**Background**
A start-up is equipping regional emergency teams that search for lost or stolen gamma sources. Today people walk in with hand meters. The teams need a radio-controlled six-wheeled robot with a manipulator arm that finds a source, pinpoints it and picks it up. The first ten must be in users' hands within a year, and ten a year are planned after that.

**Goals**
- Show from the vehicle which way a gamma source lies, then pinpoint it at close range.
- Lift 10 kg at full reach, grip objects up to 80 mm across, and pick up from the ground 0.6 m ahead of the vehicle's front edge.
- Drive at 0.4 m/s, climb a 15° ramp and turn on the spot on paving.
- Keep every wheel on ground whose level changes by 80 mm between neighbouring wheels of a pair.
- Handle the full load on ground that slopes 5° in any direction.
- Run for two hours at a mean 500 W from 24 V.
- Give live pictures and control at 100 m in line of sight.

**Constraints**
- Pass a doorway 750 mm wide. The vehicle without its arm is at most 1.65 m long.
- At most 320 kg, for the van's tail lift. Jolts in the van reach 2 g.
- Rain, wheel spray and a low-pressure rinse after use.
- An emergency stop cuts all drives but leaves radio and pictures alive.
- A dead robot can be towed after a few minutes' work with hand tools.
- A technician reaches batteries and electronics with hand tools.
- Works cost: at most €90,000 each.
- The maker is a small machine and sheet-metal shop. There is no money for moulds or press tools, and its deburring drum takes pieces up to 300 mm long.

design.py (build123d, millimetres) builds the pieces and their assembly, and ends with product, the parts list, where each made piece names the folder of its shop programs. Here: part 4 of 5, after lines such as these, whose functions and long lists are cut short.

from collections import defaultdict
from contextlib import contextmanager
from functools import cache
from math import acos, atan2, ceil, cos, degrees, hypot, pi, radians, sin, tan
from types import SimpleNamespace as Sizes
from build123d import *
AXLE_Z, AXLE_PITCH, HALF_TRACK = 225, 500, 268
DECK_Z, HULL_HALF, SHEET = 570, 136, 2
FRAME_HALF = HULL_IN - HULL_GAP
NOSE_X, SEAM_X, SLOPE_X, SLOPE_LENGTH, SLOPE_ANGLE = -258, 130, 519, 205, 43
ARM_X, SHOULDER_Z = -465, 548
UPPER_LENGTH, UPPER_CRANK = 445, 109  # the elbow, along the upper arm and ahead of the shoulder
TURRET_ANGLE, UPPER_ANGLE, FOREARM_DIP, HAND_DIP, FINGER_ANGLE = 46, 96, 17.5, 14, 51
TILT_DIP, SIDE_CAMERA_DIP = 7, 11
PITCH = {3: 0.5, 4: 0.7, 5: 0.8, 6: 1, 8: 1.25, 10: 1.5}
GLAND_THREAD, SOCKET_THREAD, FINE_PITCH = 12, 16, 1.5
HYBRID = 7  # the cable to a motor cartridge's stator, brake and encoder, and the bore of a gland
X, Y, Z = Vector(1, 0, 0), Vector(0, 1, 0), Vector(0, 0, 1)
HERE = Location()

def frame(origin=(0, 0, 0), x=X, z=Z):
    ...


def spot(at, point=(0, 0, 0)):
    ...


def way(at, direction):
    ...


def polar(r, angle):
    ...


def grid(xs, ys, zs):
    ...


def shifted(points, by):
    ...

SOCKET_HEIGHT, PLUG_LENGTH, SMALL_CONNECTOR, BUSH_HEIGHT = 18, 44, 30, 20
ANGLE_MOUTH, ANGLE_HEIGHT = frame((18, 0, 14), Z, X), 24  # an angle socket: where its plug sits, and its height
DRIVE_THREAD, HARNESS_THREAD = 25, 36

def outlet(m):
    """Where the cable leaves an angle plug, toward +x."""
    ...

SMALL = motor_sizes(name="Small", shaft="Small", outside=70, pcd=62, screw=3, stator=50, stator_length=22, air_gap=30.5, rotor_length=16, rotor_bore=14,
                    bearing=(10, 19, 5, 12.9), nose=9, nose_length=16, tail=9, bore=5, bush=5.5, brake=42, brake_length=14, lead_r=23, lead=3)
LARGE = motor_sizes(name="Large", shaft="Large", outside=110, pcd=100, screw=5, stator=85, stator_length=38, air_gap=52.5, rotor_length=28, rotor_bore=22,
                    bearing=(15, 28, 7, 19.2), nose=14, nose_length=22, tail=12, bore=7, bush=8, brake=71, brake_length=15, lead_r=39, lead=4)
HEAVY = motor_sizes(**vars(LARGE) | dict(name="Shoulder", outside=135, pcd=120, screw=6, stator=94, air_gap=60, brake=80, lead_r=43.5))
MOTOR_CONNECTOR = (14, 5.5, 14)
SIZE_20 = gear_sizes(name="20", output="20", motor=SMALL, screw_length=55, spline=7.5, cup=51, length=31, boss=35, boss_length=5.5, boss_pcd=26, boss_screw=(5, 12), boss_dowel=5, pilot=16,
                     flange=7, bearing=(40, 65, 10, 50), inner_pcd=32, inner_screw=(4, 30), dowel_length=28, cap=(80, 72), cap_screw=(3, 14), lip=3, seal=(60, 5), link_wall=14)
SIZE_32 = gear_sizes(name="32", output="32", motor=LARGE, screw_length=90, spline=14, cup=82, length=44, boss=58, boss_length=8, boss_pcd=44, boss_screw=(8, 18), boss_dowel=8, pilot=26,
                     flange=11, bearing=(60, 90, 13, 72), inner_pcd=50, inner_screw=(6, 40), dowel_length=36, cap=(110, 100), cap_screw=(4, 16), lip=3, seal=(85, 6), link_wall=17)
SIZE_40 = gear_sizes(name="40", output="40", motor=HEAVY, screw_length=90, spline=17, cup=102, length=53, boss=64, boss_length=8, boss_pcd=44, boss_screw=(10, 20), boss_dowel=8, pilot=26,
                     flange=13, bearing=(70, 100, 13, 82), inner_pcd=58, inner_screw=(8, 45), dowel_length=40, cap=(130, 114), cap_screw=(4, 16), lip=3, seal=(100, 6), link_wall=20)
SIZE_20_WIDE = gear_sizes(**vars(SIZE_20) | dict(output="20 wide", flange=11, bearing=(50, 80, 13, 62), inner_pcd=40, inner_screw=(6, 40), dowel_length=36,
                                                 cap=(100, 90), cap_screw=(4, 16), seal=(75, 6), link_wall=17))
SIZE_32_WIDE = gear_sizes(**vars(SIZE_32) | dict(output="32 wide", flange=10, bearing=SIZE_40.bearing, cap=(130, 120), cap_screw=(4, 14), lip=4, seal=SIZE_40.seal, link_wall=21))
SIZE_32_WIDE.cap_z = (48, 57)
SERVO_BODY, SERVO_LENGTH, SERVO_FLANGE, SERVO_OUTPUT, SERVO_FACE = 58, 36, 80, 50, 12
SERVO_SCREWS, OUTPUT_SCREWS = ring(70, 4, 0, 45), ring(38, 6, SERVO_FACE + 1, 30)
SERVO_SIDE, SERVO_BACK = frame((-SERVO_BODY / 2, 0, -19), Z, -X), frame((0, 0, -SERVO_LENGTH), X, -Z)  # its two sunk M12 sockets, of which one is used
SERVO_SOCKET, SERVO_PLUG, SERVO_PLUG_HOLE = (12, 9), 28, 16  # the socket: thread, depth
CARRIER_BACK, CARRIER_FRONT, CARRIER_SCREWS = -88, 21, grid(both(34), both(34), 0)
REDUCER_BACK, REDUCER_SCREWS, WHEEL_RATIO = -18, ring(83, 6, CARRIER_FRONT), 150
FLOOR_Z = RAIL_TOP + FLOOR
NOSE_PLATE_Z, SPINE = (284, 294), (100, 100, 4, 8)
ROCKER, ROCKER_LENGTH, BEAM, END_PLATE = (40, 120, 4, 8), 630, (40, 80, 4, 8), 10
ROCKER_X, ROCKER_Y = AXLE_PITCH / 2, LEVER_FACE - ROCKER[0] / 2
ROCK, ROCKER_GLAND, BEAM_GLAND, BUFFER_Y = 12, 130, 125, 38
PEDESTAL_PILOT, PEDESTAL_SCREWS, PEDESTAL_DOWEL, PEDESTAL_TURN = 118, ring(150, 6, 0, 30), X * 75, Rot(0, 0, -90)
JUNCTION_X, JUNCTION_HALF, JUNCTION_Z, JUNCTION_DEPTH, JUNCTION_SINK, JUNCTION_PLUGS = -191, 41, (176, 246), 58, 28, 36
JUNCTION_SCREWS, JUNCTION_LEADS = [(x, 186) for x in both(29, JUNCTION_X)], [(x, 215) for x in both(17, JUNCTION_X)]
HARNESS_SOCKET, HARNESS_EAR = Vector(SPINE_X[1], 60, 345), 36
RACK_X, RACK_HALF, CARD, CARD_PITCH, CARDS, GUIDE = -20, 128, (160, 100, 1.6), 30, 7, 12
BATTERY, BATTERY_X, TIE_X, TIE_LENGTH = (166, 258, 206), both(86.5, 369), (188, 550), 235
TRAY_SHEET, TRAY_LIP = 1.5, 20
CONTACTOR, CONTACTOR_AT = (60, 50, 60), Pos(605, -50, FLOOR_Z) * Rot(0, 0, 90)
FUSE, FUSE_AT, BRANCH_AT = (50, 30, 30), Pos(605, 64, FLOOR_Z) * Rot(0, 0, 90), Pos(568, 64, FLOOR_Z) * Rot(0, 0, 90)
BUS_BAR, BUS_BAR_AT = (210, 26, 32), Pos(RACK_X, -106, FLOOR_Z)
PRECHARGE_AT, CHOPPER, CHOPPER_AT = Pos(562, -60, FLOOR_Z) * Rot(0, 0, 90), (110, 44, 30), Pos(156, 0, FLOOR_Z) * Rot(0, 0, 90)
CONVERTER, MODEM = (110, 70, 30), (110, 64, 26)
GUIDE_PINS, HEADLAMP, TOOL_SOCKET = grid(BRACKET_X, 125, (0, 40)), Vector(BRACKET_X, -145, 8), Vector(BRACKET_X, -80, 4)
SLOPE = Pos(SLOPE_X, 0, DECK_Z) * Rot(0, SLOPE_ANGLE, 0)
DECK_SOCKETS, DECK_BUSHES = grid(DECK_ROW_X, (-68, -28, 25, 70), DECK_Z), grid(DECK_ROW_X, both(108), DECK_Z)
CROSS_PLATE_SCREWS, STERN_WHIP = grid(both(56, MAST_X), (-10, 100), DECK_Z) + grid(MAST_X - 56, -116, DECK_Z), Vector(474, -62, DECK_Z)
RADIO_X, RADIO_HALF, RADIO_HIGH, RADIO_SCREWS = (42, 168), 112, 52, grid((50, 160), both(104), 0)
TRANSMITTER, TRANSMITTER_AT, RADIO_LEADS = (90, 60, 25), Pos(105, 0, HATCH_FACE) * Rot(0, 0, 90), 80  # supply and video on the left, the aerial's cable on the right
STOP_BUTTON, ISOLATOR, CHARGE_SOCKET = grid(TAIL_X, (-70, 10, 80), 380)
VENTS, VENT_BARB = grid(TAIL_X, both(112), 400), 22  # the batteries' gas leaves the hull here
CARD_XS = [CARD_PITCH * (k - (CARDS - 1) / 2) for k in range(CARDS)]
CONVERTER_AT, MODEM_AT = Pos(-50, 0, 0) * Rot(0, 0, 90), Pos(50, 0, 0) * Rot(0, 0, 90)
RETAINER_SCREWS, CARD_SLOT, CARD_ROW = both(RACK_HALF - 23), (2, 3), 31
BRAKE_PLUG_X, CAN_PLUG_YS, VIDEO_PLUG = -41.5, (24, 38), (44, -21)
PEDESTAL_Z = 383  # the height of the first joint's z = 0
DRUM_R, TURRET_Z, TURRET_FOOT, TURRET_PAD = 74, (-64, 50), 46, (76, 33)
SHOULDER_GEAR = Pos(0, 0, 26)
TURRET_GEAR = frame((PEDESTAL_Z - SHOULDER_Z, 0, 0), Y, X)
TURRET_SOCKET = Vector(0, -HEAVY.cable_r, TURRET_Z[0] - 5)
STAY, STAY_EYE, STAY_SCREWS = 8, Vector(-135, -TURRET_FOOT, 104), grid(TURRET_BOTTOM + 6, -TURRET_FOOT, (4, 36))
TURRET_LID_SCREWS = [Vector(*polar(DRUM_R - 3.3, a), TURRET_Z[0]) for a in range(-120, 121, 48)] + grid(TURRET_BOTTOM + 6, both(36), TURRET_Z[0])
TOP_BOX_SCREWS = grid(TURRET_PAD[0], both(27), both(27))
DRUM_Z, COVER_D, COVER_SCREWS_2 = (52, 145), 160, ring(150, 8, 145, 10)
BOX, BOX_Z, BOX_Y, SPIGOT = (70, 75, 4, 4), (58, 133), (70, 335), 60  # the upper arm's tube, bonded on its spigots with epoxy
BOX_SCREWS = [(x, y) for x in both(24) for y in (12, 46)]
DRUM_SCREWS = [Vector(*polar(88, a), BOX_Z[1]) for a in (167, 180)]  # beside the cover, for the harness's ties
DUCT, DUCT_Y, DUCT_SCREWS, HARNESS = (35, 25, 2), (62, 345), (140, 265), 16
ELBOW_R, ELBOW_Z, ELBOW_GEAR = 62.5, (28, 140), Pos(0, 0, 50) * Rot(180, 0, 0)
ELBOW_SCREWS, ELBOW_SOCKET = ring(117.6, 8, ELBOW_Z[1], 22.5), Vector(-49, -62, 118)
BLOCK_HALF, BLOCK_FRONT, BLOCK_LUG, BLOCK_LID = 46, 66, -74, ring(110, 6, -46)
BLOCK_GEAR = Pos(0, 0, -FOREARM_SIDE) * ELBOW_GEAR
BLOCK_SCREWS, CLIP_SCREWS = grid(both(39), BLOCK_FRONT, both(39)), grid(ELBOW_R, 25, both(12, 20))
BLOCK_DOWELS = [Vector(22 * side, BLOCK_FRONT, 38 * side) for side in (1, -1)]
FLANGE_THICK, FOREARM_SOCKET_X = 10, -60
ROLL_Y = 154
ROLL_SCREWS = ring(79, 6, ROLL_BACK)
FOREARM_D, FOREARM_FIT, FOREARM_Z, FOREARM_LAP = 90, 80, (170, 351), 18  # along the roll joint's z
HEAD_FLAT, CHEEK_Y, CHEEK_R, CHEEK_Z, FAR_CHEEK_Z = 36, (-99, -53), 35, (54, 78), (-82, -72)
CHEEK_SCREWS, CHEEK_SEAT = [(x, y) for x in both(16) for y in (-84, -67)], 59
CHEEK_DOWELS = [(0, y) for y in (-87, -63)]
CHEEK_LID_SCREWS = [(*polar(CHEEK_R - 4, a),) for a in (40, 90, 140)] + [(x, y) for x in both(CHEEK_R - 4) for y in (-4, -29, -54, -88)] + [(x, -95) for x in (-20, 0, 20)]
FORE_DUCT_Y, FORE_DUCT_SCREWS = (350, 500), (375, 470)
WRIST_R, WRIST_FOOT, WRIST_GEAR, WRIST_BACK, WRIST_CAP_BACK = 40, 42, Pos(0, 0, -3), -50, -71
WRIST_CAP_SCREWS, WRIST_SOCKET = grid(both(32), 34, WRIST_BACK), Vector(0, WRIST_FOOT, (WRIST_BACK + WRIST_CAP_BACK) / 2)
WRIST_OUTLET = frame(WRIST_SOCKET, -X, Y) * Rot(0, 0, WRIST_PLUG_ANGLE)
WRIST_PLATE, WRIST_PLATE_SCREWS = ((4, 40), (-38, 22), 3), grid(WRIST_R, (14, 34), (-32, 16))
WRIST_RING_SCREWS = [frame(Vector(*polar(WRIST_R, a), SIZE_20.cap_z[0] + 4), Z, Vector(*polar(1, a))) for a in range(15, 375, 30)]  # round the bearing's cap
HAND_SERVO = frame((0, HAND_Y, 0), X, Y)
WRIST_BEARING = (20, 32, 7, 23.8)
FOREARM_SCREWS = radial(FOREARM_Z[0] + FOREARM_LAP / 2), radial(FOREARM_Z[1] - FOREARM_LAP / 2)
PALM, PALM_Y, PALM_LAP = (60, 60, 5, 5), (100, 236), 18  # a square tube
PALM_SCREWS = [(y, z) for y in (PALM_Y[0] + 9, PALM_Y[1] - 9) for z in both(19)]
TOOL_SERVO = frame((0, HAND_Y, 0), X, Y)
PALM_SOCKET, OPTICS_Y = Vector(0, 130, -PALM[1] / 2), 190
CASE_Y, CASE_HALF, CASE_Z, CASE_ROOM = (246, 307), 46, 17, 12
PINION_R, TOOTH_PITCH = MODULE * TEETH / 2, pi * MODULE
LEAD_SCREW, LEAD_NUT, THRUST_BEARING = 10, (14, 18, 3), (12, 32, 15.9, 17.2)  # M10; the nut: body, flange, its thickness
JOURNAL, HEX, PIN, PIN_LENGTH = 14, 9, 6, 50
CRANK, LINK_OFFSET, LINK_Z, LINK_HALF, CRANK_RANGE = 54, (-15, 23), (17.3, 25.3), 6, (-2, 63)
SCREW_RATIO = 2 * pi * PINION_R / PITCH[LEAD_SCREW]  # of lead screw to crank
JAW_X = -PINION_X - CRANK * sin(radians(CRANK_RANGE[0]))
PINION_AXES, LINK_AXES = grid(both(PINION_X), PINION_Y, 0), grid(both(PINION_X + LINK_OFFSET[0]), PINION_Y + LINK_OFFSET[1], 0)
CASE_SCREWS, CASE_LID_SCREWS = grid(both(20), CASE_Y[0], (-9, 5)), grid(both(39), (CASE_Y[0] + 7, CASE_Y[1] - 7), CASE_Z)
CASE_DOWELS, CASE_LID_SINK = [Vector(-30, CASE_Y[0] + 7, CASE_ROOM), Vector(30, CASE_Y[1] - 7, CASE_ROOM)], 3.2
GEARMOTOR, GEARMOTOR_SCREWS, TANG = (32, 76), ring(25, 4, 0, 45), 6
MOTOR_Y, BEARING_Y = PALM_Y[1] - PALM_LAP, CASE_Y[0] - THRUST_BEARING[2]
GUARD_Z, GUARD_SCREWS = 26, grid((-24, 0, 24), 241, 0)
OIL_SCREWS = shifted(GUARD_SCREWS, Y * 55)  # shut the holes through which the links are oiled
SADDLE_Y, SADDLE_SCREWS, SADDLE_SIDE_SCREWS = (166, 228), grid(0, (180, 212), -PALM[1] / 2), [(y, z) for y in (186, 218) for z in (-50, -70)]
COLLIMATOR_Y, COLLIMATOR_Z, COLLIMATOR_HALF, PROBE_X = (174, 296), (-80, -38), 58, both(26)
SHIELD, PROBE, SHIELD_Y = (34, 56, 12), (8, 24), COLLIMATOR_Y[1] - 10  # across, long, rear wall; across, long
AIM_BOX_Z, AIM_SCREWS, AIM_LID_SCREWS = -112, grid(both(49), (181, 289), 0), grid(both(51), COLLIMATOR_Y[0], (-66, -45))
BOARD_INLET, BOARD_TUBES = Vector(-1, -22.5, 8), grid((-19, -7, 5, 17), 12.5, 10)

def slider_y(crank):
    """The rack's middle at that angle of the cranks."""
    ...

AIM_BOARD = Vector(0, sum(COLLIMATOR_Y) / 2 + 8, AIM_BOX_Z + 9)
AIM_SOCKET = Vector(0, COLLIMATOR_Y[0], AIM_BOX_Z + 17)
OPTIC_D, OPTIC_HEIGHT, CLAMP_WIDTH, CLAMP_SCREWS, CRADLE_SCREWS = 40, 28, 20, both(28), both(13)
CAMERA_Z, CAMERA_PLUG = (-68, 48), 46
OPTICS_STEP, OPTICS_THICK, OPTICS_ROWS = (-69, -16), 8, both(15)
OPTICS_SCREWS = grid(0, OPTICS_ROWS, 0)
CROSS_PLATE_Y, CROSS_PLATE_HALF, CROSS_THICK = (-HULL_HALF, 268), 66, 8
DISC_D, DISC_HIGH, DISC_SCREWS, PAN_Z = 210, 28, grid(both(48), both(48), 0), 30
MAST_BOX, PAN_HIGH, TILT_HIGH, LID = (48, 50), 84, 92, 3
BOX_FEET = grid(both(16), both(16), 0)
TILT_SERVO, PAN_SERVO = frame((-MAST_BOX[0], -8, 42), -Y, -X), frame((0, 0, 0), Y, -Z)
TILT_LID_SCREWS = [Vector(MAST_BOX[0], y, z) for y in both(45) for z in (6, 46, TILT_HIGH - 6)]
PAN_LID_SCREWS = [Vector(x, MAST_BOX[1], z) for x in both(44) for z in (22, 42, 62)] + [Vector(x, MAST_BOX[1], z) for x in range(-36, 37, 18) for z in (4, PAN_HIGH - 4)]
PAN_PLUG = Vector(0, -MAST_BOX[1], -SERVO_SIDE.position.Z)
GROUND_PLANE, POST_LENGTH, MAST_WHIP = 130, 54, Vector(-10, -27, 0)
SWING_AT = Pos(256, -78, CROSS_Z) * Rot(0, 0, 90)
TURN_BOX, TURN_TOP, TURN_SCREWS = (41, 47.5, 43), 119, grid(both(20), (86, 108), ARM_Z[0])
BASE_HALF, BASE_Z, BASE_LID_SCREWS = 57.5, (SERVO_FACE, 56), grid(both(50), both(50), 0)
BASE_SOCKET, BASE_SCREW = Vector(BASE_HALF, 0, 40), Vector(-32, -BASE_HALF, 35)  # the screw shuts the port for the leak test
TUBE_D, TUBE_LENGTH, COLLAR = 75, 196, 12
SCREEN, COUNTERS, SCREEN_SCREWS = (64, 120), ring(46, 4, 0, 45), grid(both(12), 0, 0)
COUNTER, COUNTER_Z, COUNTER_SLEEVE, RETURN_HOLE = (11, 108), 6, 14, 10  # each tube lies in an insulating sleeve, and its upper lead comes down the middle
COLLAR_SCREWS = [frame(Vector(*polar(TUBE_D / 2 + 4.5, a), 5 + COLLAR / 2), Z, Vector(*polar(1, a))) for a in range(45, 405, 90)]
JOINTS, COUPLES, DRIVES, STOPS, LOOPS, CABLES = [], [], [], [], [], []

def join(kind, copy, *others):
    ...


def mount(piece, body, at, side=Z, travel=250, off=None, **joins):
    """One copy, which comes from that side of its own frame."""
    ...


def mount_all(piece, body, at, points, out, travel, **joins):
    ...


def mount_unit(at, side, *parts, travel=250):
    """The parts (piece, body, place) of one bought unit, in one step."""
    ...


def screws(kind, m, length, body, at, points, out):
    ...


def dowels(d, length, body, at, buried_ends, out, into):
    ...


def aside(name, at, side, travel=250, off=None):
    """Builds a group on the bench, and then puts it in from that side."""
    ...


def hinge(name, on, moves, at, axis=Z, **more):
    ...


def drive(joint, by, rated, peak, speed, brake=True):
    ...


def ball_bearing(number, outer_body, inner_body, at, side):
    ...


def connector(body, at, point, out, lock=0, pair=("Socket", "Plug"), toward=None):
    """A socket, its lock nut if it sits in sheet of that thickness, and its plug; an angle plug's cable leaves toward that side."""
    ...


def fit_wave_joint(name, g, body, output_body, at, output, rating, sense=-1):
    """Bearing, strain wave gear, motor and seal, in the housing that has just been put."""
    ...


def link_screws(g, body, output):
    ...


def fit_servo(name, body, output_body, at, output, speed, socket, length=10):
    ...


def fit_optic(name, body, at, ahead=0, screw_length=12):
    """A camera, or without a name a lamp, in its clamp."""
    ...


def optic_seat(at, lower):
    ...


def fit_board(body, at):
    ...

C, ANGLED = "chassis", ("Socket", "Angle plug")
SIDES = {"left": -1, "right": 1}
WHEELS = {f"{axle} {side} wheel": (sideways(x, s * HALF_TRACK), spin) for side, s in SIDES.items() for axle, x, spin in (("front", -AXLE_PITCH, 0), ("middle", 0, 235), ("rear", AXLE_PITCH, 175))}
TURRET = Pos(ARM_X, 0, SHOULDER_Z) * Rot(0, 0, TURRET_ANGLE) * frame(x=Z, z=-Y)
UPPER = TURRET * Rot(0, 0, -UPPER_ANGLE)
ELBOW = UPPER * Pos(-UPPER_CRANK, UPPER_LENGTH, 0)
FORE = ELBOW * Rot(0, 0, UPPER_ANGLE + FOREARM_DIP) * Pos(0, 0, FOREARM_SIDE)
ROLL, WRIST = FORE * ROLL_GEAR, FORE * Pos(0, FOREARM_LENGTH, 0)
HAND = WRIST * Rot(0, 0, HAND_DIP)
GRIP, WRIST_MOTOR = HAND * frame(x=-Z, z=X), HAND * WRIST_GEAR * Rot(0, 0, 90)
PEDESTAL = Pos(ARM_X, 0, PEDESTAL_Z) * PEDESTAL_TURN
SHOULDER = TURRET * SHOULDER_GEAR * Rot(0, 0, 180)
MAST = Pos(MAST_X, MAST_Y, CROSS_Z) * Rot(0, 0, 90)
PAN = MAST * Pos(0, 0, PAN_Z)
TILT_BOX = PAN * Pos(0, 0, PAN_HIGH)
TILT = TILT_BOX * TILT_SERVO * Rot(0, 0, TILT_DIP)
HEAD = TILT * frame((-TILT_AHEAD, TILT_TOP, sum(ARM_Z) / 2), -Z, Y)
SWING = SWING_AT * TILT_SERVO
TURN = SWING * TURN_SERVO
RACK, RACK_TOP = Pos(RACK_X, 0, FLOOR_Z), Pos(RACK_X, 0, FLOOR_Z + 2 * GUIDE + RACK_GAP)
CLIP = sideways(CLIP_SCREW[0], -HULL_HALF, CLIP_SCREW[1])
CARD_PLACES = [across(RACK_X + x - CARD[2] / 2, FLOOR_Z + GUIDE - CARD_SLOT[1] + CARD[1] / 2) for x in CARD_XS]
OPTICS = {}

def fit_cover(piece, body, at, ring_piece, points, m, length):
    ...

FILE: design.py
def fit_arm():
    """A joint's rated torque is the lesser of what its motor gives through a gear that is 75% efficient, and of the gear's permitted average torque."""
    hinge("turret", C, "turret", PEDESTAL, range=[-90 - TURRET_ANGLE, 90 - TURRET_ANGLE])
    with aside("pedestal", HERE, Z):
        mount("Pedestal", C, PEDESTAL)
        fit_wave_joint("turret", SIZE_32_WIDE, C, "turret", PEDESTAL, TURRET * TURRET_GEAR, (280, 480, 15))
    screws("Cap", 8, 18, C, PEDESTAL, shifted(PEDESTAL_SCREWS, Z * (NOSE_PLATE_Z[1] + 10 - PEDESTAL_Z)), Z)

    body = "turret"
    hinge("shoulder", body, "upper arm", TURRET, range=[UPPER_ANGLE - 178, UPPER_ANGLE - 8])
    mount("Turret", body, TURRET, X)
    link_screws(SIZE_32_WIDE, body, TURRET * TURRET_GEAR)
    fit_wave_joint("shoulder", SIZE_40, body, "upper arm", SHOULDER, UPPER * SHOULDER_GEAR, (440, 800, 10))
    mount("Turret lid", body, TURRET * Pos(0, 0, TURRET_Z[0]), -Z)
    screws("Button", 3, 10, body, TURRET, shifted(TURRET_LID_SCREWS, -Z * 5), -Z)
    connector(body, TURRET, TURRET_SOCKET, -Z, pair=ANGLED, toward=-X)
    mount("Harness stay", body, TURRET * frame(-Y * TURRET_FOOT, X, -Y), travel=30)
    screws("Cap", 4, 16, body, TURRET, shifted(STAY_SCREWS, -Y * STAY), -Y)
    mount("Top box", body, TURRET * frame(X * TURRET_PAD[0], Y, X))
    screws("Cap", 3, 16, body, TURRET, shifted(TOP_BOX_SCREWS, X * 10), X)

    body, tube = "upper arm", UPPER * frame((-UPPER_CRANK, 0, sum(BOX_Z) / 2), X, Y)
    hinge("elbow", body, "forearm", ELBOW * ELBOW_GEAR, range=[UPPER_ANGLE + FOREARM_DIP - 175, UPPER_ANGLE + FOREARM_DIP + 25])
    drum = mount("Shoulder drum", body, UPPER)
    link_screws(SIZE_40, body, UPPER * SHOULDER_GEAR)
    fit_cover("Shoulder cover", body, UPPER * Pos(0, 0, DRUM_Z[1]), "O-ring 127", COVER_SCREWS_2, 4, 10)
    screws("Button", 5, 8, body, UPPER, DRUM_SCREWS, Z)
    box = mount("Upper arm", body, tube * Pos(0, 0, BOX_Y[0]), glue=drum)
    mount("Elbow housing", body, ELBOW, Y, glue=box)
    for side in (1, -1):
        screws("Button", 5, 16, body, tube, [(u, side * BOX[1] / 2, z) for u, v in BOX_SCREWS for z in (BOX_Y[0] + v, BOX_Y[1] - v)], Y * side)
    duct = tube * Pos(0, -(BOX[1] + DUCT[1]) / 2, 0)
    with aside("arm duct", duct, -Y):
        channel = mount("Arm duct", body, duct)
        for y, flip in zip(DUCT_Y, (180, 0)):
            mount("Duct grommet", body, duct * Pos(0, 0, y) * Rot(flip, 0, 0), travel=20, glue=channel)
    screws("Button", 4, 6, body, duct, grid(0, DUCT[1] / 2 - DUCT[2], DUCT_SCREWS), -Y)
    fit_wave_joint("elbow", SIZE_32, body, "forearm", ELBOW * ELBOW_GEAR, FORE * BLOCK_GEAR, (280, 480, 15))
    fit_cover("Elbow cover", body, ELBOW * Pos(0, 0, ELBOW_Z[1]), "O-ring 107", ELBOW_SCREWS, 3, 10)
    connector(body, ELBOW, ELBOW_SOCKET, -Y)

    body = "forearm"
    hinge("forearm roll", body, "wrist fork", ROLL, range=[-150, 150])
    block = mount("Elbow block", body, FORE, -Z)
    link_screws(SIZE_32, body, FORE * BLOCK_GEAR)
    mount("Block lid", body, FORE * Pos(0, 0, -BLOCK_HALF), -Z)
    screws("Button", 3, 10, body, FORE, shifted(BLOCK_LID, -Z * 4), -Z)
    mount("Cable clip", body, FORE * Pos(ELBOW_R, 0, 0), X)
    screws("Cap", 3, 10, body, FORE, shifted(CLIP_SCREWS, X * 5), X)
    dowels(6, 16, body, FORE, shifted(BLOCK_DOWELS, -Y * 10), Y, block)
    with aside("roll joint", ROLL, Z):
        mount("Roll housing", body, ROLL)
        fit_wave_joint("forearm roll", SIZE_20_WIDE, body, "wrist fork", ROLL, ROLL, (64, 120, 25))
        mount("Forearm flange", body, ROLL, -Z)
        screws("Sunk", 5, 20, body, ROLL, shifted(ROLL_SCREWS, -Z * FLANGE_THICK), -Z)
    screws("Cap", 6, 20, body, FORE, shifted(BLOCK_SCREWS, Y * FLANGE_THICK), Y)
    connector(body, FORE, Vector(FOREARM_SOCKET_X, BLOCK_FRONT + FLANGE_THICK, 0), Y)

    body = "wrist fork"
    hinge("wrist", body, "wrist", WRIST, range=[-100 - HAND_DIP, 100 - HAND_DIP])
    mount("Roll hub", body, ROLL)
    link_screws(SIZE_20_WIDE, body, ROLL)
    for piece, heads in zip(("Forearm tube", "Wrist head"), FOREARM_SCREWS):
        head = mount(piece, body, ROLL)
        for at in heads:
            screws("Sunk", 4, 12, body, ROLL * at, [(0, 0, 0)], Z)
    for side in (1, -1):
        dowels(6, 20, body, WRIST, [(*p, side * (HEAD_FLAT - 12)) for p in CHEEK_DOWELS], Z * side, head)
    duct = ROLL * frame((FOREARM_D / 2, 0, -ROLL_Y), -Y, Z)
    mount("Forearm duct", body, duct, Y)
    screws("Button", 4, 8, body, duct, grid(0, 3, FORE_DUCT_SCREWS), Y)
    with aside("wrist joint", WRIST, Z):
        mount("Wrist housing", "wrist", HAND)
        fit_wave_joint("wrist", SIZE_20, "wrist", body, WRIST_MOTOR, WRIST * WRIST_GEAR, (64, 120, 25), 1)
        mount("Wrist plate", "wrist", HAND * frame(X * WRIST_R, Y, X), travel=20)
        screws("Button", 3, 6, "wrist", HAND, shifted(WRIST_PLATE_SCREWS, X * WRIST_PLATE[2]), X)
        for at in WRIST_RING_SCREWS:
            screws("Button", 3, 4, "wrist", WRIST_MOTOR * at, [(0, 0, 0)], Z)
        cap = mount("Wrist cap", "wrist", HAND, -Z)
        screws("Cap", 4, 20, "wrist", HAND, shifted(WRIST_CAP_SCREWS, -Z * 12), -Z)
        mount("Near cheek", body, WRIST)
        link_screws(SIZE_20, body, WRIST * WRIST_GEAR)
    screws("Cap", 6, 35, body, WRIST, [(*p, CHEEK_SEAT) for p in CHEEK_SCREWS], Z)
    mount("Cheek lid", body, WRIST * Pos(0, 0, CHEEK_Z[1]))
    screws("Sunk", 3, 10, body, WRIST, [(*p, CHEEK_Z[1] + 4) for p in CHEEK_LID_SCREWS], Z)
    inner = ball_bearing(6804, body, "wrist", WRIST * Pos(0, 0, FAR_CHEEK_Z[1] - WRIST_BEARING[2]), -Z)[1]
    join("press", inner, cap)
    mount("Far cheek", body, WRIST, -Z)
    screws("Cap", 6, 35, body, WRIST, [(*p, -CHEEK_SEAT) for p in CHEEK_SCREWS], -Z)
    mount("Angle socket", "wrist", HAND * WRIST_OUTLET, travel=20)
    mount("Plug", "wrist", HAND * WRIST_OUTLET * ANGLE_MOUTH, travel=20)

    hinge("hand", "wrist", "hand", HAND * HAND_SERVO, range=[-170, 170])
    mount("Hand sleeve", "wrist", HAND * HAND_SERVO)
    fit_servo("hand", "wrist", "hand", HAND * HAND_SERVO, GRIP * TOOL_SERVO, 30, SERVO_SIDE, 50)
    mount("Tool flange", "hand", GRIP * TOOL_SERVO)
    screws("Cap", 4, 16, "hand", GRIP * TOOL_SERVO, shifted(OUTPUT_SCREWS, Z * 9), Z)


def fit_gripper():
    """A lead screw moves a rack between two pinions; a crank pair and a guide link pair keep each finger parallel."""
    body = "hand"
    screw_at, motor_at, bearing_at, rack_at = (GRIP * frame(Y * y, X, Y) for y in (CASE_Y[0], MOTOR_Y, BEARING_Y, slider_y(FINGER_ANGLE)))
    cranks = {side: GRIP * Pos(axis) * Rot(0, 0, -s * FINGER_ANGLE) for (side, s), axis in zip(SIDES.items(), PINION_AXES)}
    links = {side: GRIP * Pos(axis) * Rot(0, 0, -s * FINGER_ANGLE) for (side, s), axis in zip(SIDES.items(), LINK_AXES)}
    with aside("gripper", GRIP, Y):
        case = mount("Gear case", body, GRIP)
        with aside("grip rack", GRIP, Z, 60):
            rack = mount("Grip rack", "rack", rack_at)
            lead_nut = mount("Lead nut", "rack", rack_at, travel=40, press=rack)
        pinions = {side: mount("Pinion", f"{side} crank", cranks[side] * Rot(0, 0, 180 * (s < 0))) for side, s in SIDES.items()}
        dowels(4, 12, body, GRIP, shifted(CASE_DOWELS, -Z * 8), Z, case)
        mount("Case lid", body, GRIP)
        screws("Cap", 3, 8, body, GRIP, shifted(CASE_LID_SCREWS, -Z * CASE_LID_SINK), Z)
        with aside("gripper motor", GRIP, -Y):
            mount("Motor plug", body, GRIP)
            motor = mount_unit(motor_at, -Z, ("Gear motor", body, motor_at), ("Gear motor shaft", "lead screw", motor_at))
            screws("Cap", 3, 12, body, motor_at, shifted(GEARMOTOR_SCREWS, Z * 5), Z)
            with aside("lead screw", screw_at, Z, 80):
                screw = mount("Lead screw", "lead screw", screw_at)
                join("press", ball_bearing(3201, body, "lead screw", bearing_at, Z)[1], screw)
                mount("Bearing nut", "lead screw", screw_at, travel=60)
        screws("Cap", 4, 30, body, GRIP, shifted(CASE_SCREWS, -Y * 22), -Y)
        hinge("grip", body, "lead screw", screw_at, -Z, range=[(a - FINGER_ANGLE) * SCREW_RATIO for a in CRANK_RANGE])
        travel = [slider_y(a) - slider_y(FINGER_ANGLE) for a in CRANK_RANGE]
        JOINTS.append({"name": "rack", "type": "slide", "on": body, "moves": "rack", "at": rack_at.position, "axis": way(rack_at, Z), "range": travel})
        STOPS.extend({"joint": "rack", "at": end, "between": [rack, case]} for end in travel)
        COUPLES.append({"follows": "rack", "drive": "grip", "ratio": PITCH[LEAD_SCREW] / 360, "between": [lead_nut, screw]})
        for side, s in SIDES.items():
            crank, link, finger = (f"{side} {part}" for part in ("crank", "link", "finger"))
            tip = cranks[side] * Pos(0, CRANK, 0)
            below = Pos(0, 0, -sum(LINK_Z))
            lower = [mount("Crank", crank, cranks[side] * below, -Z, 20, press=pinions[side])]
            pins = [mount("Link pin", crank, tip * Pos(0, 0, -PIN_LENGTH / 2), Z, 60, press=lower[0])]
            with aside(link, GRIP, -Z, 60):
                lower.append(mount("Guide link", link, links[side] * below))
                pins += [mount("Link pin", link, links[side] * Pos(0, y, -PIN_LENGTH / 2), Z, 60, press=lower[1]) for y in (0, CRANK)]
            jaw = tip * Rot(0, 0, s * FINGER_ANGLE) * Rot(0, 180 * (s < 0), 0)
            with aside(finger, GRIP, Z, 60):
                blade = mount("Finger", finger, jaw)
                mount("Jaw pad", finger, jaw * frame(X * JAW_X, Y, X), -Z, 20, glue=blade)
            mount("Crank", crank, cranks[side], Z, 20, press=[pinions[side], pins[0]])
            mount("Guide link", link, links[side], Z, 20, press=pins[1:])
            hinge(crank, body, crank, cranks[side], -Z * s)
            hinge(link, body, link, links[side], -Z * s)
            hinge(finger, crank, finger, tip, Z * s)
            LOOPS.append({"between": [finger, link], "at": spot(links[side], Y * CRANK), "axis": way(GRIP, Z)})
            COUPLES.append({"follows": crank, "drive": "rack", "ratio": degrees(1 / PINION_R), "between": [pinions[side], rack]})
        for side in (1, -1):
            mount("Link guard", body, GRIP * Rot(0, 90 - 90 * side, 0) * Pos(0, 0, GUARD_Z))
            screws("Button", 3, 10, body, GRIP, shifted(GUARD_SCREWS, Z * side * (GUARD_Z + 4)), Z * side)
            screws("Button", 3, 4, body, GRIP, shifted(OIL_SCREWS, Z * side * (GUARD_Z + 4)), Z * side)
        mount("Palm tube", body, GRIP, -Y)
    drive("grip", motor, 2, 3, 540, False)  # 2.6 kN on the rack and 300 N a jaw; the lead screw locks itself
    for side in (1, -1):
        screws("Button", 4, 10, body, GRIP, [(side * PALM[0] / 2, y, z) for y, z in PALM_SCREWS], X * side)
    mount_all("Small connector", body, GRIP, [PALM_SOCKET], -Z, 20)


def fit_hand_sensors():
    body, middle = "hand", sum(COLLIMATOR_Z) / 2
    mount("Detector saddle", body, GRIP, -Z)
    screws("Button", 4, 8, body, GRIP, shifted(SADDLE_SCREWS, -Z * 3), -Z)
    with aside("aiming detector", GRIP, -Z):
        block = mount("Collimator", body, GRIP)
        for x in PROBE_X:
            at = GRIP * frame((x, SHIELD_Y - SHIELD[1], middle), X, Y)
            with aside(f"probe {x}", at, -Z):
                shield = mount("Probe shield", body, at, glue=block)
                mount("Probe", body, at * Pos(0, 0, SHIELD[2]), glue=shield)
        mount("Collimator lid", body, GRIP * frame(Y * COLLIMATOR_Y[0], X, -Y))
        screws("Button", 3, 8, body, GRIP, shifted(AIM_LID_SCREWS, -Y * 4), -Y)
        with aside("aiming box", GRIP, -Z):
            mount("Aiming box", body, GRIP)
            fit_board(body, GRIP * Pos(AIM_BOARD))
            mount_all("Small connector", body, GRIP, [AIM_SOCKET], -Y, 20)
        screws("Cap", 3, 30, body, GRIP, shifted(AIM_SCREWS, Z * (AIM_BOX_Z + 8)), -Z)
    for side in (1, -1):
        screws("Cap", 4, 10, body, GRIP, [(side * (COLLIMATOR_HALF + 3), y, z) for y, z in SADDLE_SIDE_SCREWS], X * side)
    at = GRIP * Pos(0, OPTICS_Y, PALM[1] / 2)
    mount("Optics bracket", body, at)
    screws("Cap", 4, 8, body, at, shifted(OPTICS_SCREWS, Z * 3.5), Z)
    OPTICS["hand camera"] = fit_optic("hand camera", body, optic_seat(at, False))
    OPTICS["hand lamp"] = fit_optic(None, body, optic_seat(at, True))


def fit_tilt_box_lid(body, at):
    lid = at * frame(X * (MAST_BOX[0] - LID), Y, X)
    with aside(f"{body} lid", lid, Z):
        mount("Tilt lid", body, lid)
        point = Vector(TILT_SERVO.position.Y, TILT_SERVO.position.Z, 0)
        mount_all("Gland", body, lid, [point + Z * LID], Z, 20)
        mount_all("Nut M12", body, lid, [point], -Z, 20)
    screws("Sunk", 3, 8, body, at, TILT_LID_SCREWS, X)


def fit_deck_gear():
    hinge("pan", C, "mast", MAST, range=[-170, 170])
    hinge("tilt", "mast", "head", TILT, range=[-90 - TILT_DIP, 45 - TILT_DIP])
    hinge("swing", C, "detector arm", SWING, range=[-90, 0])
    hinge("search", "detector arm", "detector", TURN, range=[-170, 170])
    with aside("deck gear", HERE, Z):
        mount("Cross plate", C, Pos(0, 0, DECK_Z))
        mount("Tilt box", C, SWING_AT)
        screws("Sunk", 5, 16, C, SWING_AT, shifted(BOX_FEET, -Z * CROSS_THICK), -Z)
        fit_servo("swing", C, "detector arm", SWING, SWING, 15, SERVO_BACK)
        fit_tilt_box_lid(C, SWING_AT)
        with aside("mast", HERE, Z):
            mount("Pan box", "mast", PAN)
            mount("Tilt box", "mast", TILT_BOX)
            screws("Cap", 5, 16, "mast", TILT_BOX, shifted(BOX_FEET, -Z * 8), -Z)
            fit_servo("pan", "mast", C, PAN * PAN_SERVO, PAN * PAN_SERVO, 30, SERVO_SIDE)
            mount("Mast disc", C, MAST, -Z)
            screws("Cap", 4, 16, C, PAN * PAN_SERVO, shifted(OUTPUT_SCREWS, Z * 10), Z)
            mount("Pan lid", "mast", PAN * frame(Y * (MAST_BOX[1] - LID), -X, Y))
            screws("Sunk", 3, 8, "mast", PAN, PAN_LID_SCREWS, Y)
            fit_servo("tilt", "mast", "head", TILT_BOX * TILT_SERVO, TILT, 30, SERVO_BACK)
            fit_tilt_box_lid("mast", TILT_BOX)
        screws("Sunk", 6, 20, C, MAST, shifted(DISC_SCREWS, -Z * CROSS_THICK), -Z)
    screws("Cap", 6, 16, C, HERE, shifted(CROSS_PLATE_SCREWS, Z * CROSS_THICK), Z)

    body = "head"
    mount("Tilt arm", body, TILT, Z, 60)
    screws("Sunk", 4, 16, body, TILT, shifted(OUTPUT_SCREWS, Z * 9), Z)
    mount("Optics bracket", body, HEAD)
    screws("Cap", 4, 12, body, HEAD, shifted(OPTICS_SCREWS, Z * 3.5), Z)
    OPTICS["mast camera"] = fit_optic("mast camera", body, optic_seat(HEAD, True), 22)
    OPTICS["mast lamp"] = fit_optic(None, body, optic_seat(HEAD, False))
    mount_all("Whip post", body, HEAD, grid(CLAMP_SCREWS, OPTICS_ROWS[0], OPTICS_THICK), Z, 60)
    plane = HEAD * Pos(0, OPTICS_ROWS[0], OPTICS_THICK + POST_LENGTH)
    with aside("antenna", plane, Z):
        mount("Ground plane", body, plane)
        mount_all("Mast whip", body, plane, [MAST_WHIP + Z * 4], Z, 30)
        mount_all("Whip nut", body, plane, [MAST_WHIP], -Z, 30)
    screws("Cap", 4, 65, body, plane, grid(CLAMP_SCREWS, 0, 4), Z)

    body = "detector arm"
    with aside(body, SWING, Z):
        mount("Detector arm", body, SWING)
        mount("Turn box", body, TURN, -Y)
        screws("Sunk", 5, 20, body, SWING, TURN_SCREWS, -Z)
    screws("Sunk", 4, 16, body, SWING, shifted(OUTPUT_SCREWS, Z * 9), Z)
    fit_servo("search", body, "detector", TURN * Rot(0, 0, 180), TURN, 30, SERVO_SIDE)
    body, lid = "detector", TURN * Pos(0, 0, BASE_Z[1])
    mount("Detector base", body, TURN)
    screws("Cap", 4, 16, body, TURN, shifted(OUTPUT_SCREWS, Z * 7), Z)
    fit_board(body, TURN * Pos(0, 0, BASE_Z[0] + 16))
    mount_all("Small connector", body, TURN, [BASE_SOCKET], X, 20)
    screws("Button", 4, 6, body, TURN, [BASE_SCREW], -Y)
    with aside("search detector", TURN, Z):
        mount("Detector lid", body, lid)
        screen = mount("Detector screen", body, lid * Pos(0, 0, 5))
        screws("Cap", 5, 12, body, lid, SCREEN_SCREWS, -Z)
        for at in (lid * Pos(point + Z * 5) for point in COUNTERS):
            liner = mount("Counter sleeve", body, at, travel=130, press=screen)
            mount("Counter tube", body, at * Pos(0, 0, COUNTER_Z), travel=130, press=liner)
        tube = mount("Detector tube", body, lid * Pos(0, 0, 5))
        for at in COLLAR_SCREWS:
            screws("Button", 3, 8, body, lid * at, [(0, 0, 0)], Z)
        mount("Detector cap", body, lid * Pos(0, 0, 5 + TUBE_LENGTH), glue=tube)
    screws("Sunk", 4, 12, body, lid, shifted(BASE_LID_SCREWS, Z * 5), Z)


# ---------------------------------------------------------------- cables
# Where cables meet, they are spliced and moulded over; every branch of the arm's harness ends in a plug. Cable ties are left out
# Within a housing the cores run singly, without a sheath; one is drawn for all
HARNESS_FAN, CORE, LEAD = (-150, 108, 350), 2, 5


def cable(d, *legs, finish="black rubber"):
    """Each leg is a body, a frame, and points in that frame."""
    stations = [(body, spot(at, point)) for body, at, *points in legs for point in points]
    chords = [(b - a).normalized() for (_, a), (_, b) in zip(stations, stations[1:])]
    headings = [(u + v).normalized() for u, v in zip(chords[:1] + chords, chords + chords[-1:])]
    CABLES.append({"d": d, "finish": finish, "through": [[body, point, heading] for (body, point), heading in zip(stations, headings)]})


def coil(r, angles, heights, step=45):
    count = round(abs(angles[1] - angles[0]) / step)
    return [(*polar(r, angles[0] + (angles[1] - angles[0]) * k / count), heights[0] + (heights[1] - heights[0]) * k / count) for k in range(count + 1)]


def motor_lead(m, body, at):
    """Wires stator, brake and encoder to the motor's connector; gives the place where the hybrid cable leaves it."""
    end, r = MOTOR_CONNECTOR[0] / 2, m.cable_r - 0.5
    cable(m.lead, (body, at, m.lead_hole + Z * (m.stator_z[0] - m.cap_back), m.lead_hole, (*polar(r, 122), m.cap_back - 6), (-end, r, m.cap_back - 7)))
    for z, pin in ((m.cap_back - m.brake_length / 2, 4), (m.brake_back - 4, 10)):
        cable(1.5, (body, at, (*polar(m.brake / 2, 45), z), (*polar(r, 56), z), (end, r, m.cap_back - pin)), finish="grey plastic")
    return body, at, (0, m.cable_r, m.cap_back - MOTOR_CONNECTOR[2])


def angle_end(point, out, toward, m=SOCKET_THREAD):
    """Where the cable leaves an angle plug, and a point a little further on."""
    end = point + out * (SOCKET_HEIGHT + outlet(m).Z) + toward * outlet(m).X
    return end, end + toward * m / 2


def servo_end(body, at):
    return body, at, Z * (SERVO_PLUG + 10), Z * SERVO_PLUG


def to_card(k, row, side=1):
    """The last stretch to a card's edge. The motors' terminals are on the right; from there a thin lead goes on to the plug of brake and encoder."""
    y = CARD_ROW * row
    if k < CARDS - 1:
        cable(3, (C, CARD_PLACES[k], (92, y, 6), (86, y, 17), (76, y, 23), (60, y, 23), (BRAKE_PLUG_X + 12, y, 22), (BRAKE_PLUG_X, y, 8)), finish="grey plastic")
    return C, CARD_PLACES[k], (side * 108, y, -6), (side * 92, y, 6), (side * (CARD[0] / 2 - 3), y, 6)

def lay_arm_cables():
    foot, fore, fork = Pos(ARM_X, 0, 0), "forearm", "wrist fork"
    turns, wound = coil(104, (-45, -675), (324, 372)), coil(55, (35, 1025), (76, 128))
    # The harness forks at the shoulder, the elbow and the forearm.
    shoulder, elbow, roll = (-158, -88, 58), (8, -76, 156), (-12, 165, -62)
    cable(HARNESS, (C, HERE, *angle_end(HARNESS_SOCKET, -X, -Y, HARNESS_THREAD), (-335, -42, 334)), (C, foot, *turns[:9]), ("turret", foot, *turns[11:]), ("turret", TURRET, shoulder))
    duct = grid(-UPPER_CRANK, (DUCT_Y[0] - 10, DUCT_Y[0] + 20, DUCT_Y[1] - 20, DUCT_Y[1] + 6), BOX_Z[1] + DUCT[1] / 2)
    loop = (-160, -5, 124), (-200, 30, 124), (-185, 70, 116), (-130, 70, 128), (-70, 64, 143)
    cable(HARNESS, ("turret", TURRET, shoulder, STAY_EYE - Y * (STAY + 6) - Z * 2, STAY_EYE + Y * 6 + Z * 2, *loop), ("upper arm", UPPER, (-96, -16, 147), *duct), ("upper arm", ELBOW, elbow))
    cable(HARNESS, ("upper arm", ELBOW, elbow, (22, -40, 172), (42, 20, 178), (34, 70, 132)), (fore, FORE, (74, 6.5, 62), (74, 6.5, -24), (62, 32, -70), (22, 95, -80), roll))
    cable(HARNESS, (fore, FORE, roll), (fore, ROLL, (*polar(64, 16), 56), *wound[1:11]), (fork, ROLL, *wound[12:]), (fork, FORE, (32, 305, -49), (17, FORE_DUCT_Y[0], -61), (14, 420, -61), (-28, 478, -61), (-64, 535, -48)))
    loop, wrist, breakout = coil(80, (170, 560), (-4, 22)), (-100, 22, -10), (-34, 128, -84)
    cable(12, (fork, FORE, (-64, 535, -48), (-83, 553, -56), (-101, 578, -92), (-100, 608, -128)), ("wrist", HAND * HAND_SERVO, (-92, 130, -23), (-95, 98, 3), (-100, 60, -1), wrist))
    cable(12, ("wrist", HAND * HAND_SERVO, wrist, *loop[1:3]), ("hand", HAND * HAND_SERVO, *loop[5:]), ("hand", GRIP, breakout))

    cable(HYBRID, motor_lead(LARGE, C, PEDESTAL), (C, HERE, (ARM_X + LARGE.cable_r, 0, 282), (ARM_X + 75, 0, 242), (-256, 0, 240), (-215, 10, 252), (-200, 40, 290), (-160, 100, 305)), to_card(2, -1))
    cable(CORE, motor_lead(HEAVY, "turret", SHOULDER), ("turret", TURRET, TURRET_SOCKET + Z * 10))
    cable(8, ("turret", TURRET, *angle_end(TURRET_SOCKET, -Z, -X), (-80, -56, -96), (-126, -80, -58), (-150, -96, 4), shoulder))
    cable(CORE, motor_lead(LARGE, "upper arm", ELBOW * ELBOW_GEAR), ("upper arm", ELBOW, *coil(45, (-60, 165), (133, 120)), ELBOW_SOCKET + Vector(2, 40, 0), ELBOW_SOCKET + Vector(1, 10, 0)))
    plug = ELBOW_SOCKET - Y * (SOCKET_HEIGHT + PLUG_LENGTH)
    cable(9, ("upper arm", ELBOW, plug, plug - Y * 12, (-52, -168, 132), (-44, -172, 160), (-24, -130, 172), elbow))
    cable(CORE, motor_lead(SMALL, fore, ROLL), (fore, FORE, (-SMALL.cable_r, 84, 0), (-26, 68, 0), (-34, 59, 0), (-53, 59, 0), (FOREARM_SOCKET_X, BLOCK_FRONT, 0)))
    plug = Vector(FOREARM_SOCKET_X, BLOCK_FRONT + FLANGE_THICK + SOCKET_HEIGHT + PLUG_LENGTH, 0)
    cable(8, (fore, FORE, plug, plug + Y * 12, (-68, 176, -12), (-52, 178, -46), roll))
    cable(CORE, motor_lead(SMALL, "wrist", WRIST_MOTOR), ("wrist", HAND, (*polar(25.5, 165), -64), (*polar(25.5, 135), -63), (*polar(25, 108), -61), WRIST_SOCKET - Y * 10))
    cable(8, ("wrist", HAND * WRIST_OUTLET * ANGLE_MOUTH, Z * PLUG_LENGTH, Z * (PLUG_LENGTH + 6)), ("wrist", HAND * HAND_SERVO, (-78, 21, -19), wrist))
    cable(6, ("wrist", HAND * HAND_SERVO, wrist, (-85, 7, -15)), servo_end("wrist", HAND * HAND_SERVO * SERVO_SIDE))

    hand = lambda *points: ("hand", GRIP, *points)
    cable(CORE, hand((0, MOTOR_Y - GEARMOTOR[1], 4), (0, 133, -1), PALM_SOCKET + Z * 16, PALM_SOCKET + Z * 8))
    cable(LEAD, hand(PALM_SOCKET - Z * SMALL_CONNECTOR, PALM_SOCKET - Z * (SMALL_CONNECTOR + 6), (-14, 129, -82), breakout))
    cable(CORE, hand(AIM_BOARD + BOARD_INLET, AIM_BOARD + BOARD_INLET + Vector(0, -8, 7), AIM_SOCKET + Y * 16, AIM_SOCKET + Y * 8))
    cable(LEAD, hand(AIM_SOCKET - Y * SMALL_CONNECTOR, AIM_SOCKET - Y * (SMALL_CONNECTOR + 5), (-14, 126, -93), breakout))
    middle, rear = sum(COLLIMATOR_Z) / 2, SHIELD_Y - SHIELD[1]
    for x, plug in zip(PROBE_X, BOARD_TUBES[::3]):
        cable(3, hand(*grid(x, (rear + SHIELD[2], rear, rear - 20), middle), (x, COLLIMATOR_Y[0] + 18, -66), (x, COLLIMATOR_Y[0] + 16, -79), (x, 204, -87), AIM_BOARD + plug + Vector(0, -14, 9), AIM_BOARD + plug))
    camera_back = CAMERA_Z[0] - 4 - CAMERA_PLUG
    cable(6, ("hand", OPTICS["hand camera"], Z * camera_back, Z * (camera_back - 2)), hand((-6, 73, 69), (-20, 67, 72), (-39, 71, 66), (-58, 86, 34), (-68, 106, -10), (-58, 120, -52), breakout))
    cable(6, ("hand", OPTICS["hand lamp"], -Z * 62, -Z * 70), hand((-70, 116, 16), (-66, 112, -30), breakout))


def lay_chassis_cables():
    top = JUNCTION_Z[1] + SOCKET_HEIGHT + PLUG_LENGTH
    for k, (side, s) in enumerate(SIDES.items()):
        y, rocker = s * (FRAME_HALF + JUNCTION_PLUGS), f"{side} rocker"
        (front_x, lead_z), (rear_x, _) = JUNCTION_LEADS
        lead = lambda axle, body: (motor_lead(SMALL, body, WHEELS[f"{axle} {side} wheel"][0] * Pos(0, 0, REDUCER_BACK)), (body, WHEELS[f"{axle} {side} wheel"][0], *grid(0, SMALL.cable_r, (CARRIER_BACK + 6, CARRIER_BACK - 4))))
        gland = Vector(-AXLE_PITCH, s * BEAM_GLAND, AXLE_Z + BEAM[1] / 2)
        cable(HYBRID, *lead("front", "front beam"), ("front beam", HERE, gland + Vector(0, s * 20, -28), gland - Z * 10, gland + Z * 4, gland + Z * 26, gland + Vector(40, s * 22, 62)),
              (C, HERE, (-300, y, 352), (front_x - 28, y, top + 48), (front_x, y, top + 12), (front_x, y, top)))
        for axle, sense in (("middle", -1), ("rear", 1)):
            gland = Vector(ROCKER_X + sense * ROCKER_GLAND, s * ROCKER_Y, AXLE_Z + ROCKER[1] / 2)
            inside = gland + Vector(sense * 95, 0, -38), gland + Vector(sense * 22, 0, -32), gland - Z * 10, gland + Z * 4, gland + Z * 26
            outside = gland + Vector(-30, s * 12 * (sense > 0), 42), *[gland + Vector(-110, s * 14, 14), gland + Vector(-280, s * 16, 20)] * (sense > 0)
            cable(HYBRID, *lead(axle, rocker), (rocker, HERE, *inside, *outside), (C, HERE, (-60, y + 5 * sense, 350), (rear_x + 34, y + 3 * sense, top + 52), (rear_x, y, top + 12), (rear_x, y, top)))
        for x, rows in ((front_x, [-1]), (rear_x, [0, 1])):
            for row in rows:
                cable(LEAD, (C, HERE, (x, y, JUNCTION_Z[1] - 10), (x, y - s * 8, lead_z + 5), (x, s * HULL_HALF, lead_z), (x, s * 88, lead_z), (-200, s * 62, 240), (-198 + 7 * row, s * 55, 282),
                          (-176 + 7 * row, 20 + 50 * (s > 0), 318), (-160, 104, 335 + 20 * row)), to_card(k, row))
    cable(HARNESS, (C, HERE, HARNESS_SOCKET + X * 10, HARNESS_SOCKET + X * 24, (-195, 76, 346), HARNESS_FAN))
    for k, rows in ((2, (0, 1)), (3, (-1, 0, 1)), (4, (-1,))):  # the arm's harness fans out
        for row in rows:
            cable(LEAD, (C, HERE, HARNESS_FAN, (-115, 119, 345 + 20 * row)), to_card(k, row))
    cable(LEAD, (C, HERE, HARNESS_FAN, (-110, 118, 395), (30, 118, 395)), to_card(6, 1.15))

    back = CAMERA_Z[0] - 4 - CAMERA_PLUG  # the side camera shares the front left wheel's plug
    cable(8, (C, OPTICS["side camera"], Z * back, Z * (back - 6)), (C, HERE, (-36, -165, 528), (-56, -156, 478), (-130, -150, 464), (-205, -152, 484), (-244, -147, 486)),
          (C, CLIP, *grid(-12, (8, -8), 6)), (C, HERE, (-242, -150, 382), (-214, -164, 336), (front_x, -168, top + 4)))
    for row, z in ((-0.9, 0), (-0.4, 5)):  # side camera and headlamp; tool socket
        cable(4, (C, HERE, (front_x, -168, JUNCTION_Z[1] - 10), (front_x, -158, lead_z + 3), (front_x, -HULL_HALF, lead_z - 3), (front_x, -88, lead_z - 3), (-212, -66, 240), (-212, -66, 284),
                  (-170, -104, 322 + z), (-120, -120, 328 + z), (0, -122, 330 + z), (36, -119, 330 + z)), (C, CARD_PLACES[6], *[(-x, CARD_ROW * row + up, off) for x, up, off in ((104, 22, -8), (89, 14, 5), (85, 3, 6), (77, 0, 6))]))
    # These two run on beside the front left wheel's cable; they are drawn as joining it
    for point in (HEADLAMP, TOOL_SOCKET):
        cable(5, ("front beam", Pos(0, 0, AXLE_Z), point + X * 13, point + X * 30, (-590, -120, 60), (-530, -130, 84), (-AXLE_PITCH, -BEAM_GLAND, BEAM[1] / 2 + 22)))

    post, red = FLOOR_Z + TRAY_SHEET + BATTERY[2] + 10, {"finish": "red plastic"}
    fuse, branch, contactor = FUSE_AT * Pos(0, 0, FUSE[2]), BRANCH_AT * Pos(0, 0, FUSE[2]), CONTACTOR_AT * Pos(0, 0, CONTACTOR[2])
    cable(8, (C, HERE, (BATTERY_X[0], 95, post), (BATTERY_X[0] + 30, 95, post + 26), (BATTERY_X[1] - 30, 95, post + 26), (BATTERY_X[1], 95, post)), **red)
    cable(8, (C, HERE, (BATTERY_X[1], -95, post), (BATTERY_X[1] + 30, -85, post + 26), (552, -50, post + 16), (582, -20, 468), (600, 50, 400)), (C, fuse, (15, 0, 30), (15, 0, 0)), **red)
    cable(8, (C, fuse, (-15, 0, 0), (-15, 0, 30)), (C, HERE, ISOLATOR + Vector(-58, 14, -4), ISOLATOR + Vector(-36, 5, 0)), **red)
    cable(8, (C, HERE, ISOLATOR + Vector(-36, -5, 0), ISOLATOR + Vector(-58, -16, -2)), (C, contactor, (18, 0, 16), (18, 0, 0)), **red)
    terminal = lambda x, pole: (C, BUS_BAR_AT, (x, 7 * pole, BUS_BAR[2] + 16), (x, 7 * pole, BUS_BAR[2]))
    forward = lambda y: [*grid((540, 480, 290, 230), y, post + 38), (SEAM_X, y, 490)]
    cable(8, (C, contactor, (-18, 0, 0), (-18, 0, 30)), (C, HERE, (588, -62, 440), *forward(-58), (104, -100, 420)), terminal(100, 1), **red)
    cable(8, (C, HERE, (BATTERY_X[0], -95, post), (BATTERY_X[0] - 30, -92, post + 26), (SEAM_X, -84, 490), (108, -114, 420)), terminal(100, -1))
    for at, x in zip(CARD_PLACES, CARD_XS):
        for pole, colour in ((1, red), (-1, {})):
            cable(4, (C, at, (-CARD[0] / 2, 3 * pole + 1, 6), (-94, 3 * pole + 1, 6)), terminal(x + 2, pole), **colour)
    for here, there in zip(CARD_PLACES, CARD_PLACES[1:]):
        cable(3, (C, here, *grid((-76, -90), CAN_PLUG_YS[1], 5)), (C, there, *grid((-90, -76), CAN_PLUG_YS[0], 5)), finish="violet plastic")
    precharge, chopper = PRECHARGE_AT * Pos(0, 0, FUSE[2]), CHOPPER_AT * Pos(0, 0, CHOPPER[2])
    for end, colour in ((1, red), (-1, {})):
        cable(3, (C, precharge, (15 * end, -6, 0), (15 * end, -8, 42)), (C, contactor, (20 * end, 14, 16), (20 * end, 6, 0)), **red)
        cable(6, (C, chopper, (-42, 8 * end, 0), (-46, 8 * end + 6, 32)), (C, HERE, (SEAM_X - 4, -70 + 6 * end, 352), (84, -104 + 7 * end, 352)), terminal(77, end), **colour)
    cable(3, (C, precharge, (0, 8, 0), (0, 8, 40)), (C, HERE, (558, -66, 460), *forward(-70), (96, -110, 440)), to_card(6, 0.37, -1), finish="yellow plastic")
    lid_top = post - 10  # each battery's gas leaves by a hose
    for x, vent in zip(BATTERY_X, VENTS[::-1]):
        y = vent.Y * 1.04
        cable(8, (C, HERE, (x + 20, y, lid_top), (x + 42, y, lid_top + 24), (545, y, lid_top + 16), (580, y, 450), vent - X * (VENT_BARB + 22), vent - X * VENT_BARB), finish="clear plastic")
    converter, modem = RACK_TOP * CONVERTER_AT, RACK_TOP * MODEM_AT
    cable(6, (C, HERE, ISOLATOR + Vector(-36, -5, 4), ISOLATOR + Vector(-66, 4, 2)), (C, branch, (-15, 6, 24), (-15, 6, 0)), **red)
    cable(4, (C, branch, (15, 6, 0), (15, 6, 40)), (C, HERE, (566, -6, 470), *forward(-40), (20, -60, 460)), (C, converter, (-75, -15, 22), (-CONVERTER[0] / 2, -15, 15)), **red)
    cable(4, (C, converter, (-CONVERTER[0] / 2, 15, 15), (-75, 15, 18)), (C, HERE, (-66, -116, 390)), terminal(-42, -1))
    cable(5, (C, converter, (CONVERTER[0] / 2, 0, 15), (80, 0, 14)), (C, HERE, (-20, 112, 404)), to_card(6, 0.7))
    cable(5, (C, modem, (MODEM[0] / 2, 0, 13), (80, 0, 10)), to_card(6, 0.3))
    cable(4, (C, modem, (-MODEM[0] / 2, 0, 13), (-75, -10, 22)), (C, HERE, (SEAM_X, -70, 470), (240, -70, 540), STERN_WHIP + Vector(-30, 0, -36), STERN_WHIP - Z * 24, STERN_WHIP - Z * 12))
    cable(4, (C, contactor, (0, -18, 0), (0, -18, 14)), (C, HERE, STOP_BUTTON + Vector(-48, 8, -8), STOP_BUTTON + Vector(-36, 4, 0)), finish="yellow plastic")
    cable(4, (C, HERE, STOP_BUTTON + Vector(-36, -4, 0), (604, -80, 420), *forward(30), (104, 100, 420)), to_card(6, -0.05), finish="yellow plastic")
    cable(4, (C, contactor, (0, 18, 0), (0, 18, 30)), (C, HERE, (580, -30, 440), *forward(38), (110, 104, 420)), to_card(6, -0.25), finish="yellow plastic")
    cable(6, (C, HERE, CHARGE_SOCKET + Vector(-10, -3, 0), CHARGE_SOCKET + Vector(-40, -3, 0)), (C, branch, (15, -6, 30), (15, -6, 0)), **red)
    cable(6, (C, branch, (-15, -6, 0), (-15, -10, 20)), (C, fuse, (-15, 12, 20), (-15, 8, 0)), **red)
    cable(6, (C, HERE, CHARGE_SOCKET + Vector(-10, 3, 0), CHARGE_SOCKET + Vector(-40, 6, 6), (575, 84, 460), (540, 70, post + 38), (400, 56, post + 40), (320, -60, post + 44), (BATTERY_X[0], -95, post)))
    x, y = VIDEO_PLUG
    cable(LEAD, from_transmitter(-1), through_hatch(-1), (C, HERE, (548, -68, post + 22), (500, -52, post + 40), *forward(50)[2:], (104, 108, 425), (94, 104, 345)), (C, CARD_PLACES[-1], (78, y, 22), (x + 14, y, 22), (x, y, 8)))


def from_transmitter(side):
    return C, SLOPE * TRANSMITTER_AT, (side * TRANSMITTER[0] / 2, 10, 14), (side * 64, 6, 15)


def through_hatch(side):
    return C, SLOPE, (sum(RADIO_X) / 2, side * RADIO_LEADS, 4), (sum(RADIO_X) / 2 - 6, side * (RADIO_LEADS - 2), -22)


def lay_deck_cables():
    tops, board = shifted(DECK_SOCKETS, Z * (SOCKET_HEIGHT + PLUG_LENGTH)), Z * (BASE_Z[0] + 16)
    down = lambda point: [point - Z * 10, point - Z * 24, (SEAM_X, 0.7 * point.Y, 500), (96, 60 + 0.3 * point.Y, 455), (70, 116, 400)]
    for socket, k, row in ((0, 4, 0), (1, 4, 1), (2, 5, -1), (2, 5, 0), (3, 6, -1.1)):  # swing, search, pan, tilt, mast camera with its lamp
        cable(LEAD, (C, HERE, *down(DECK_SOCKETS[socket])), to_card(k, row))
    up = lambda k, *points: (C, HERE, tops[k], tops[k] + Z * 10, *points)
    lid = lambda body, at: (body, at, *[(x, TILT_SERVO.position.Y, TILT_SERVO.position.Z) for x in (MAST_BOX[0] + 40, MAST_BOX[0] + 20, SERVO_LENGTH + SERVO_PLUG - MAST_BOX[0])])
    cable(6, up(0, (178, -62, 656), (192, -44, 626), (197, -4, 602), (228, 34, 604), (258, 30, 618)), lid(C, SWING_AT))
    cable(6, up(1, (177, -21, 656), (188, 4, 620), (208, 38, 592), (290, 38, 590), (324, -30, 606)), ("detector arm", TURN, (62, 78, -72), (84, 26, -34)), servo_end("detector arm", TURN * Rot(0, 0, 180) * SERVO_SIDE))

    left, right = DECK_BUSHES
    end = BASE_SOCKET + X * SMALL_CONNECTOR
    cable(6, ("detector", TURN, end, end + X * 8, (108, 24, 28)), ("detector arm", TURN, (92, 58, -10), (72, 88, -66)),
          (C, HERE, (372, -46, 592), (385, 26, 578), (300, 48, 588), (212, 48, 586), (194, -10, 586), (188, -64, 606), (178, -98, 622), left + Z * (BUSH_HEIGHT + 10), left + Z * BUSH_HEIGHT, *down(left)), to_card(6, -0.63))
    cable(CORE, ("detector", TURN, BASE_SOCKET - X * 8, BASE_SOCKET - X * 16, board + Vector(14, -20, 18), board + BOARD_INLET))
    foot = BASE_Z[1] + 5
    for point, plug in zip(sorted(COUNTERS, key=lambda p: round(p.X)), shifted(BOARD_TUBES, board)):
        cathode, anode, middle = plug + X * 2, plug - X * 2, point * 0.12
        cable(CORE, ("detector", TURN, point + Z * (foot + COUNTER_Z), point + Z * (foot - 9), cathode + Z * 8, cathode))
        cable(CORE, ("detector", TURN, *shifted([Z * (COUNTER_Z + COUNTER[1]), Z * (SCREEN[1] + 2)], point + Z * foot), point * 0.55 + Z * (foot + SCREEN[1] + 12),
                     *[middle + Z * (foot + z) for z in (SCREEN[1] + 2, SCREEN[1] - 6, 2, -6)], anode + Z * 9, anode), finish="red plastic")

    fork = PAN_PLUG + Vector(-40, -62, -8)
    cable(8, up(2, (180, 36, 656), (206, 58, 606), (300, 60, 586), (400, 60, 578), (430, 116, 600)), ("mast", PAN, fork))
    cable(6, ("mast", PAN, fork, PAN_PLUG + Vector(-10, -38, 0)), servo_end("mast", PAN * PAN_SERVO * SERVO_SIDE))
    cable(6, ("mast", PAN, fork, (-10, -104, 60)), ("mast", TILT_BOX, (30, -90, 28), (84, -56, 42)), lid("mast", TILT_BOX))
    spine = Vector(-44, -84, 30)
    bight = [spine, (-30, -112, 52), (-16, -104, 92), (-14, -66, 100)]
    slack = [(205, 80, 606), (270, 78, 590), (360, 80, 596), (360, 104, 640)]
    cable(8, up(3, (182, 76, 656), *slack), ("mast", TILT_BOX, (-74, -50, -12), spine))
    for optic, back in (("mast camera", CAMERA_Z[0] - 4 - CAMERA_PLUG), ("mast lamp", -62)):
        cable(LEAD, ("mast", TILT_BOX, *bight), ("head", OPTICS[optic], (0, -22, back - 24), Z * (back - 8), Z * back))
    # The transmitter's 50 ohm cable runs unbroken to the mast's whip.
    whip_foot = MAST_WHIP + Vector(0, OPTICS_ROWS[0], OPTICS_THICK + POST_LENGTH - 8)
    cable(LEAD, from_transmitter(1), through_hatch(1), (C, HERE, (548, 76, 518), (500, 80, 534), (240, 82, 530), (192, 90, 520), (169, 104, 528), right - Z * 22, right + Z * BUSH_HEIGHT, right + Z * (BUSH_HEIGHT + 10), (182, 102, 618), *shifted(slack, Y * 9)),
          ("mast", TILT_BOX, (-70, -58, -12), *shifted(bight, X * 8)), ("head", HEAD, (-6, -70, 26), whip_foot - Z * 12, whip_foot))


# ---------------------------------------------------------------- lists of pieces
WHITE, ORANGE, BLACK, GREY = "#f0efea paint", "#f47a26 paint", "#1c1c1e paint", "#77777a paint"
ALU, ALU_SHEET, STEEL, SHEET_STEEL, SHAFT_STEEL, STAINLESS = "aluminium 6061-T6", "aluminium 5052-H32", "mild steel S235", "steel DC01", "steel C45", "stainless steel 304"
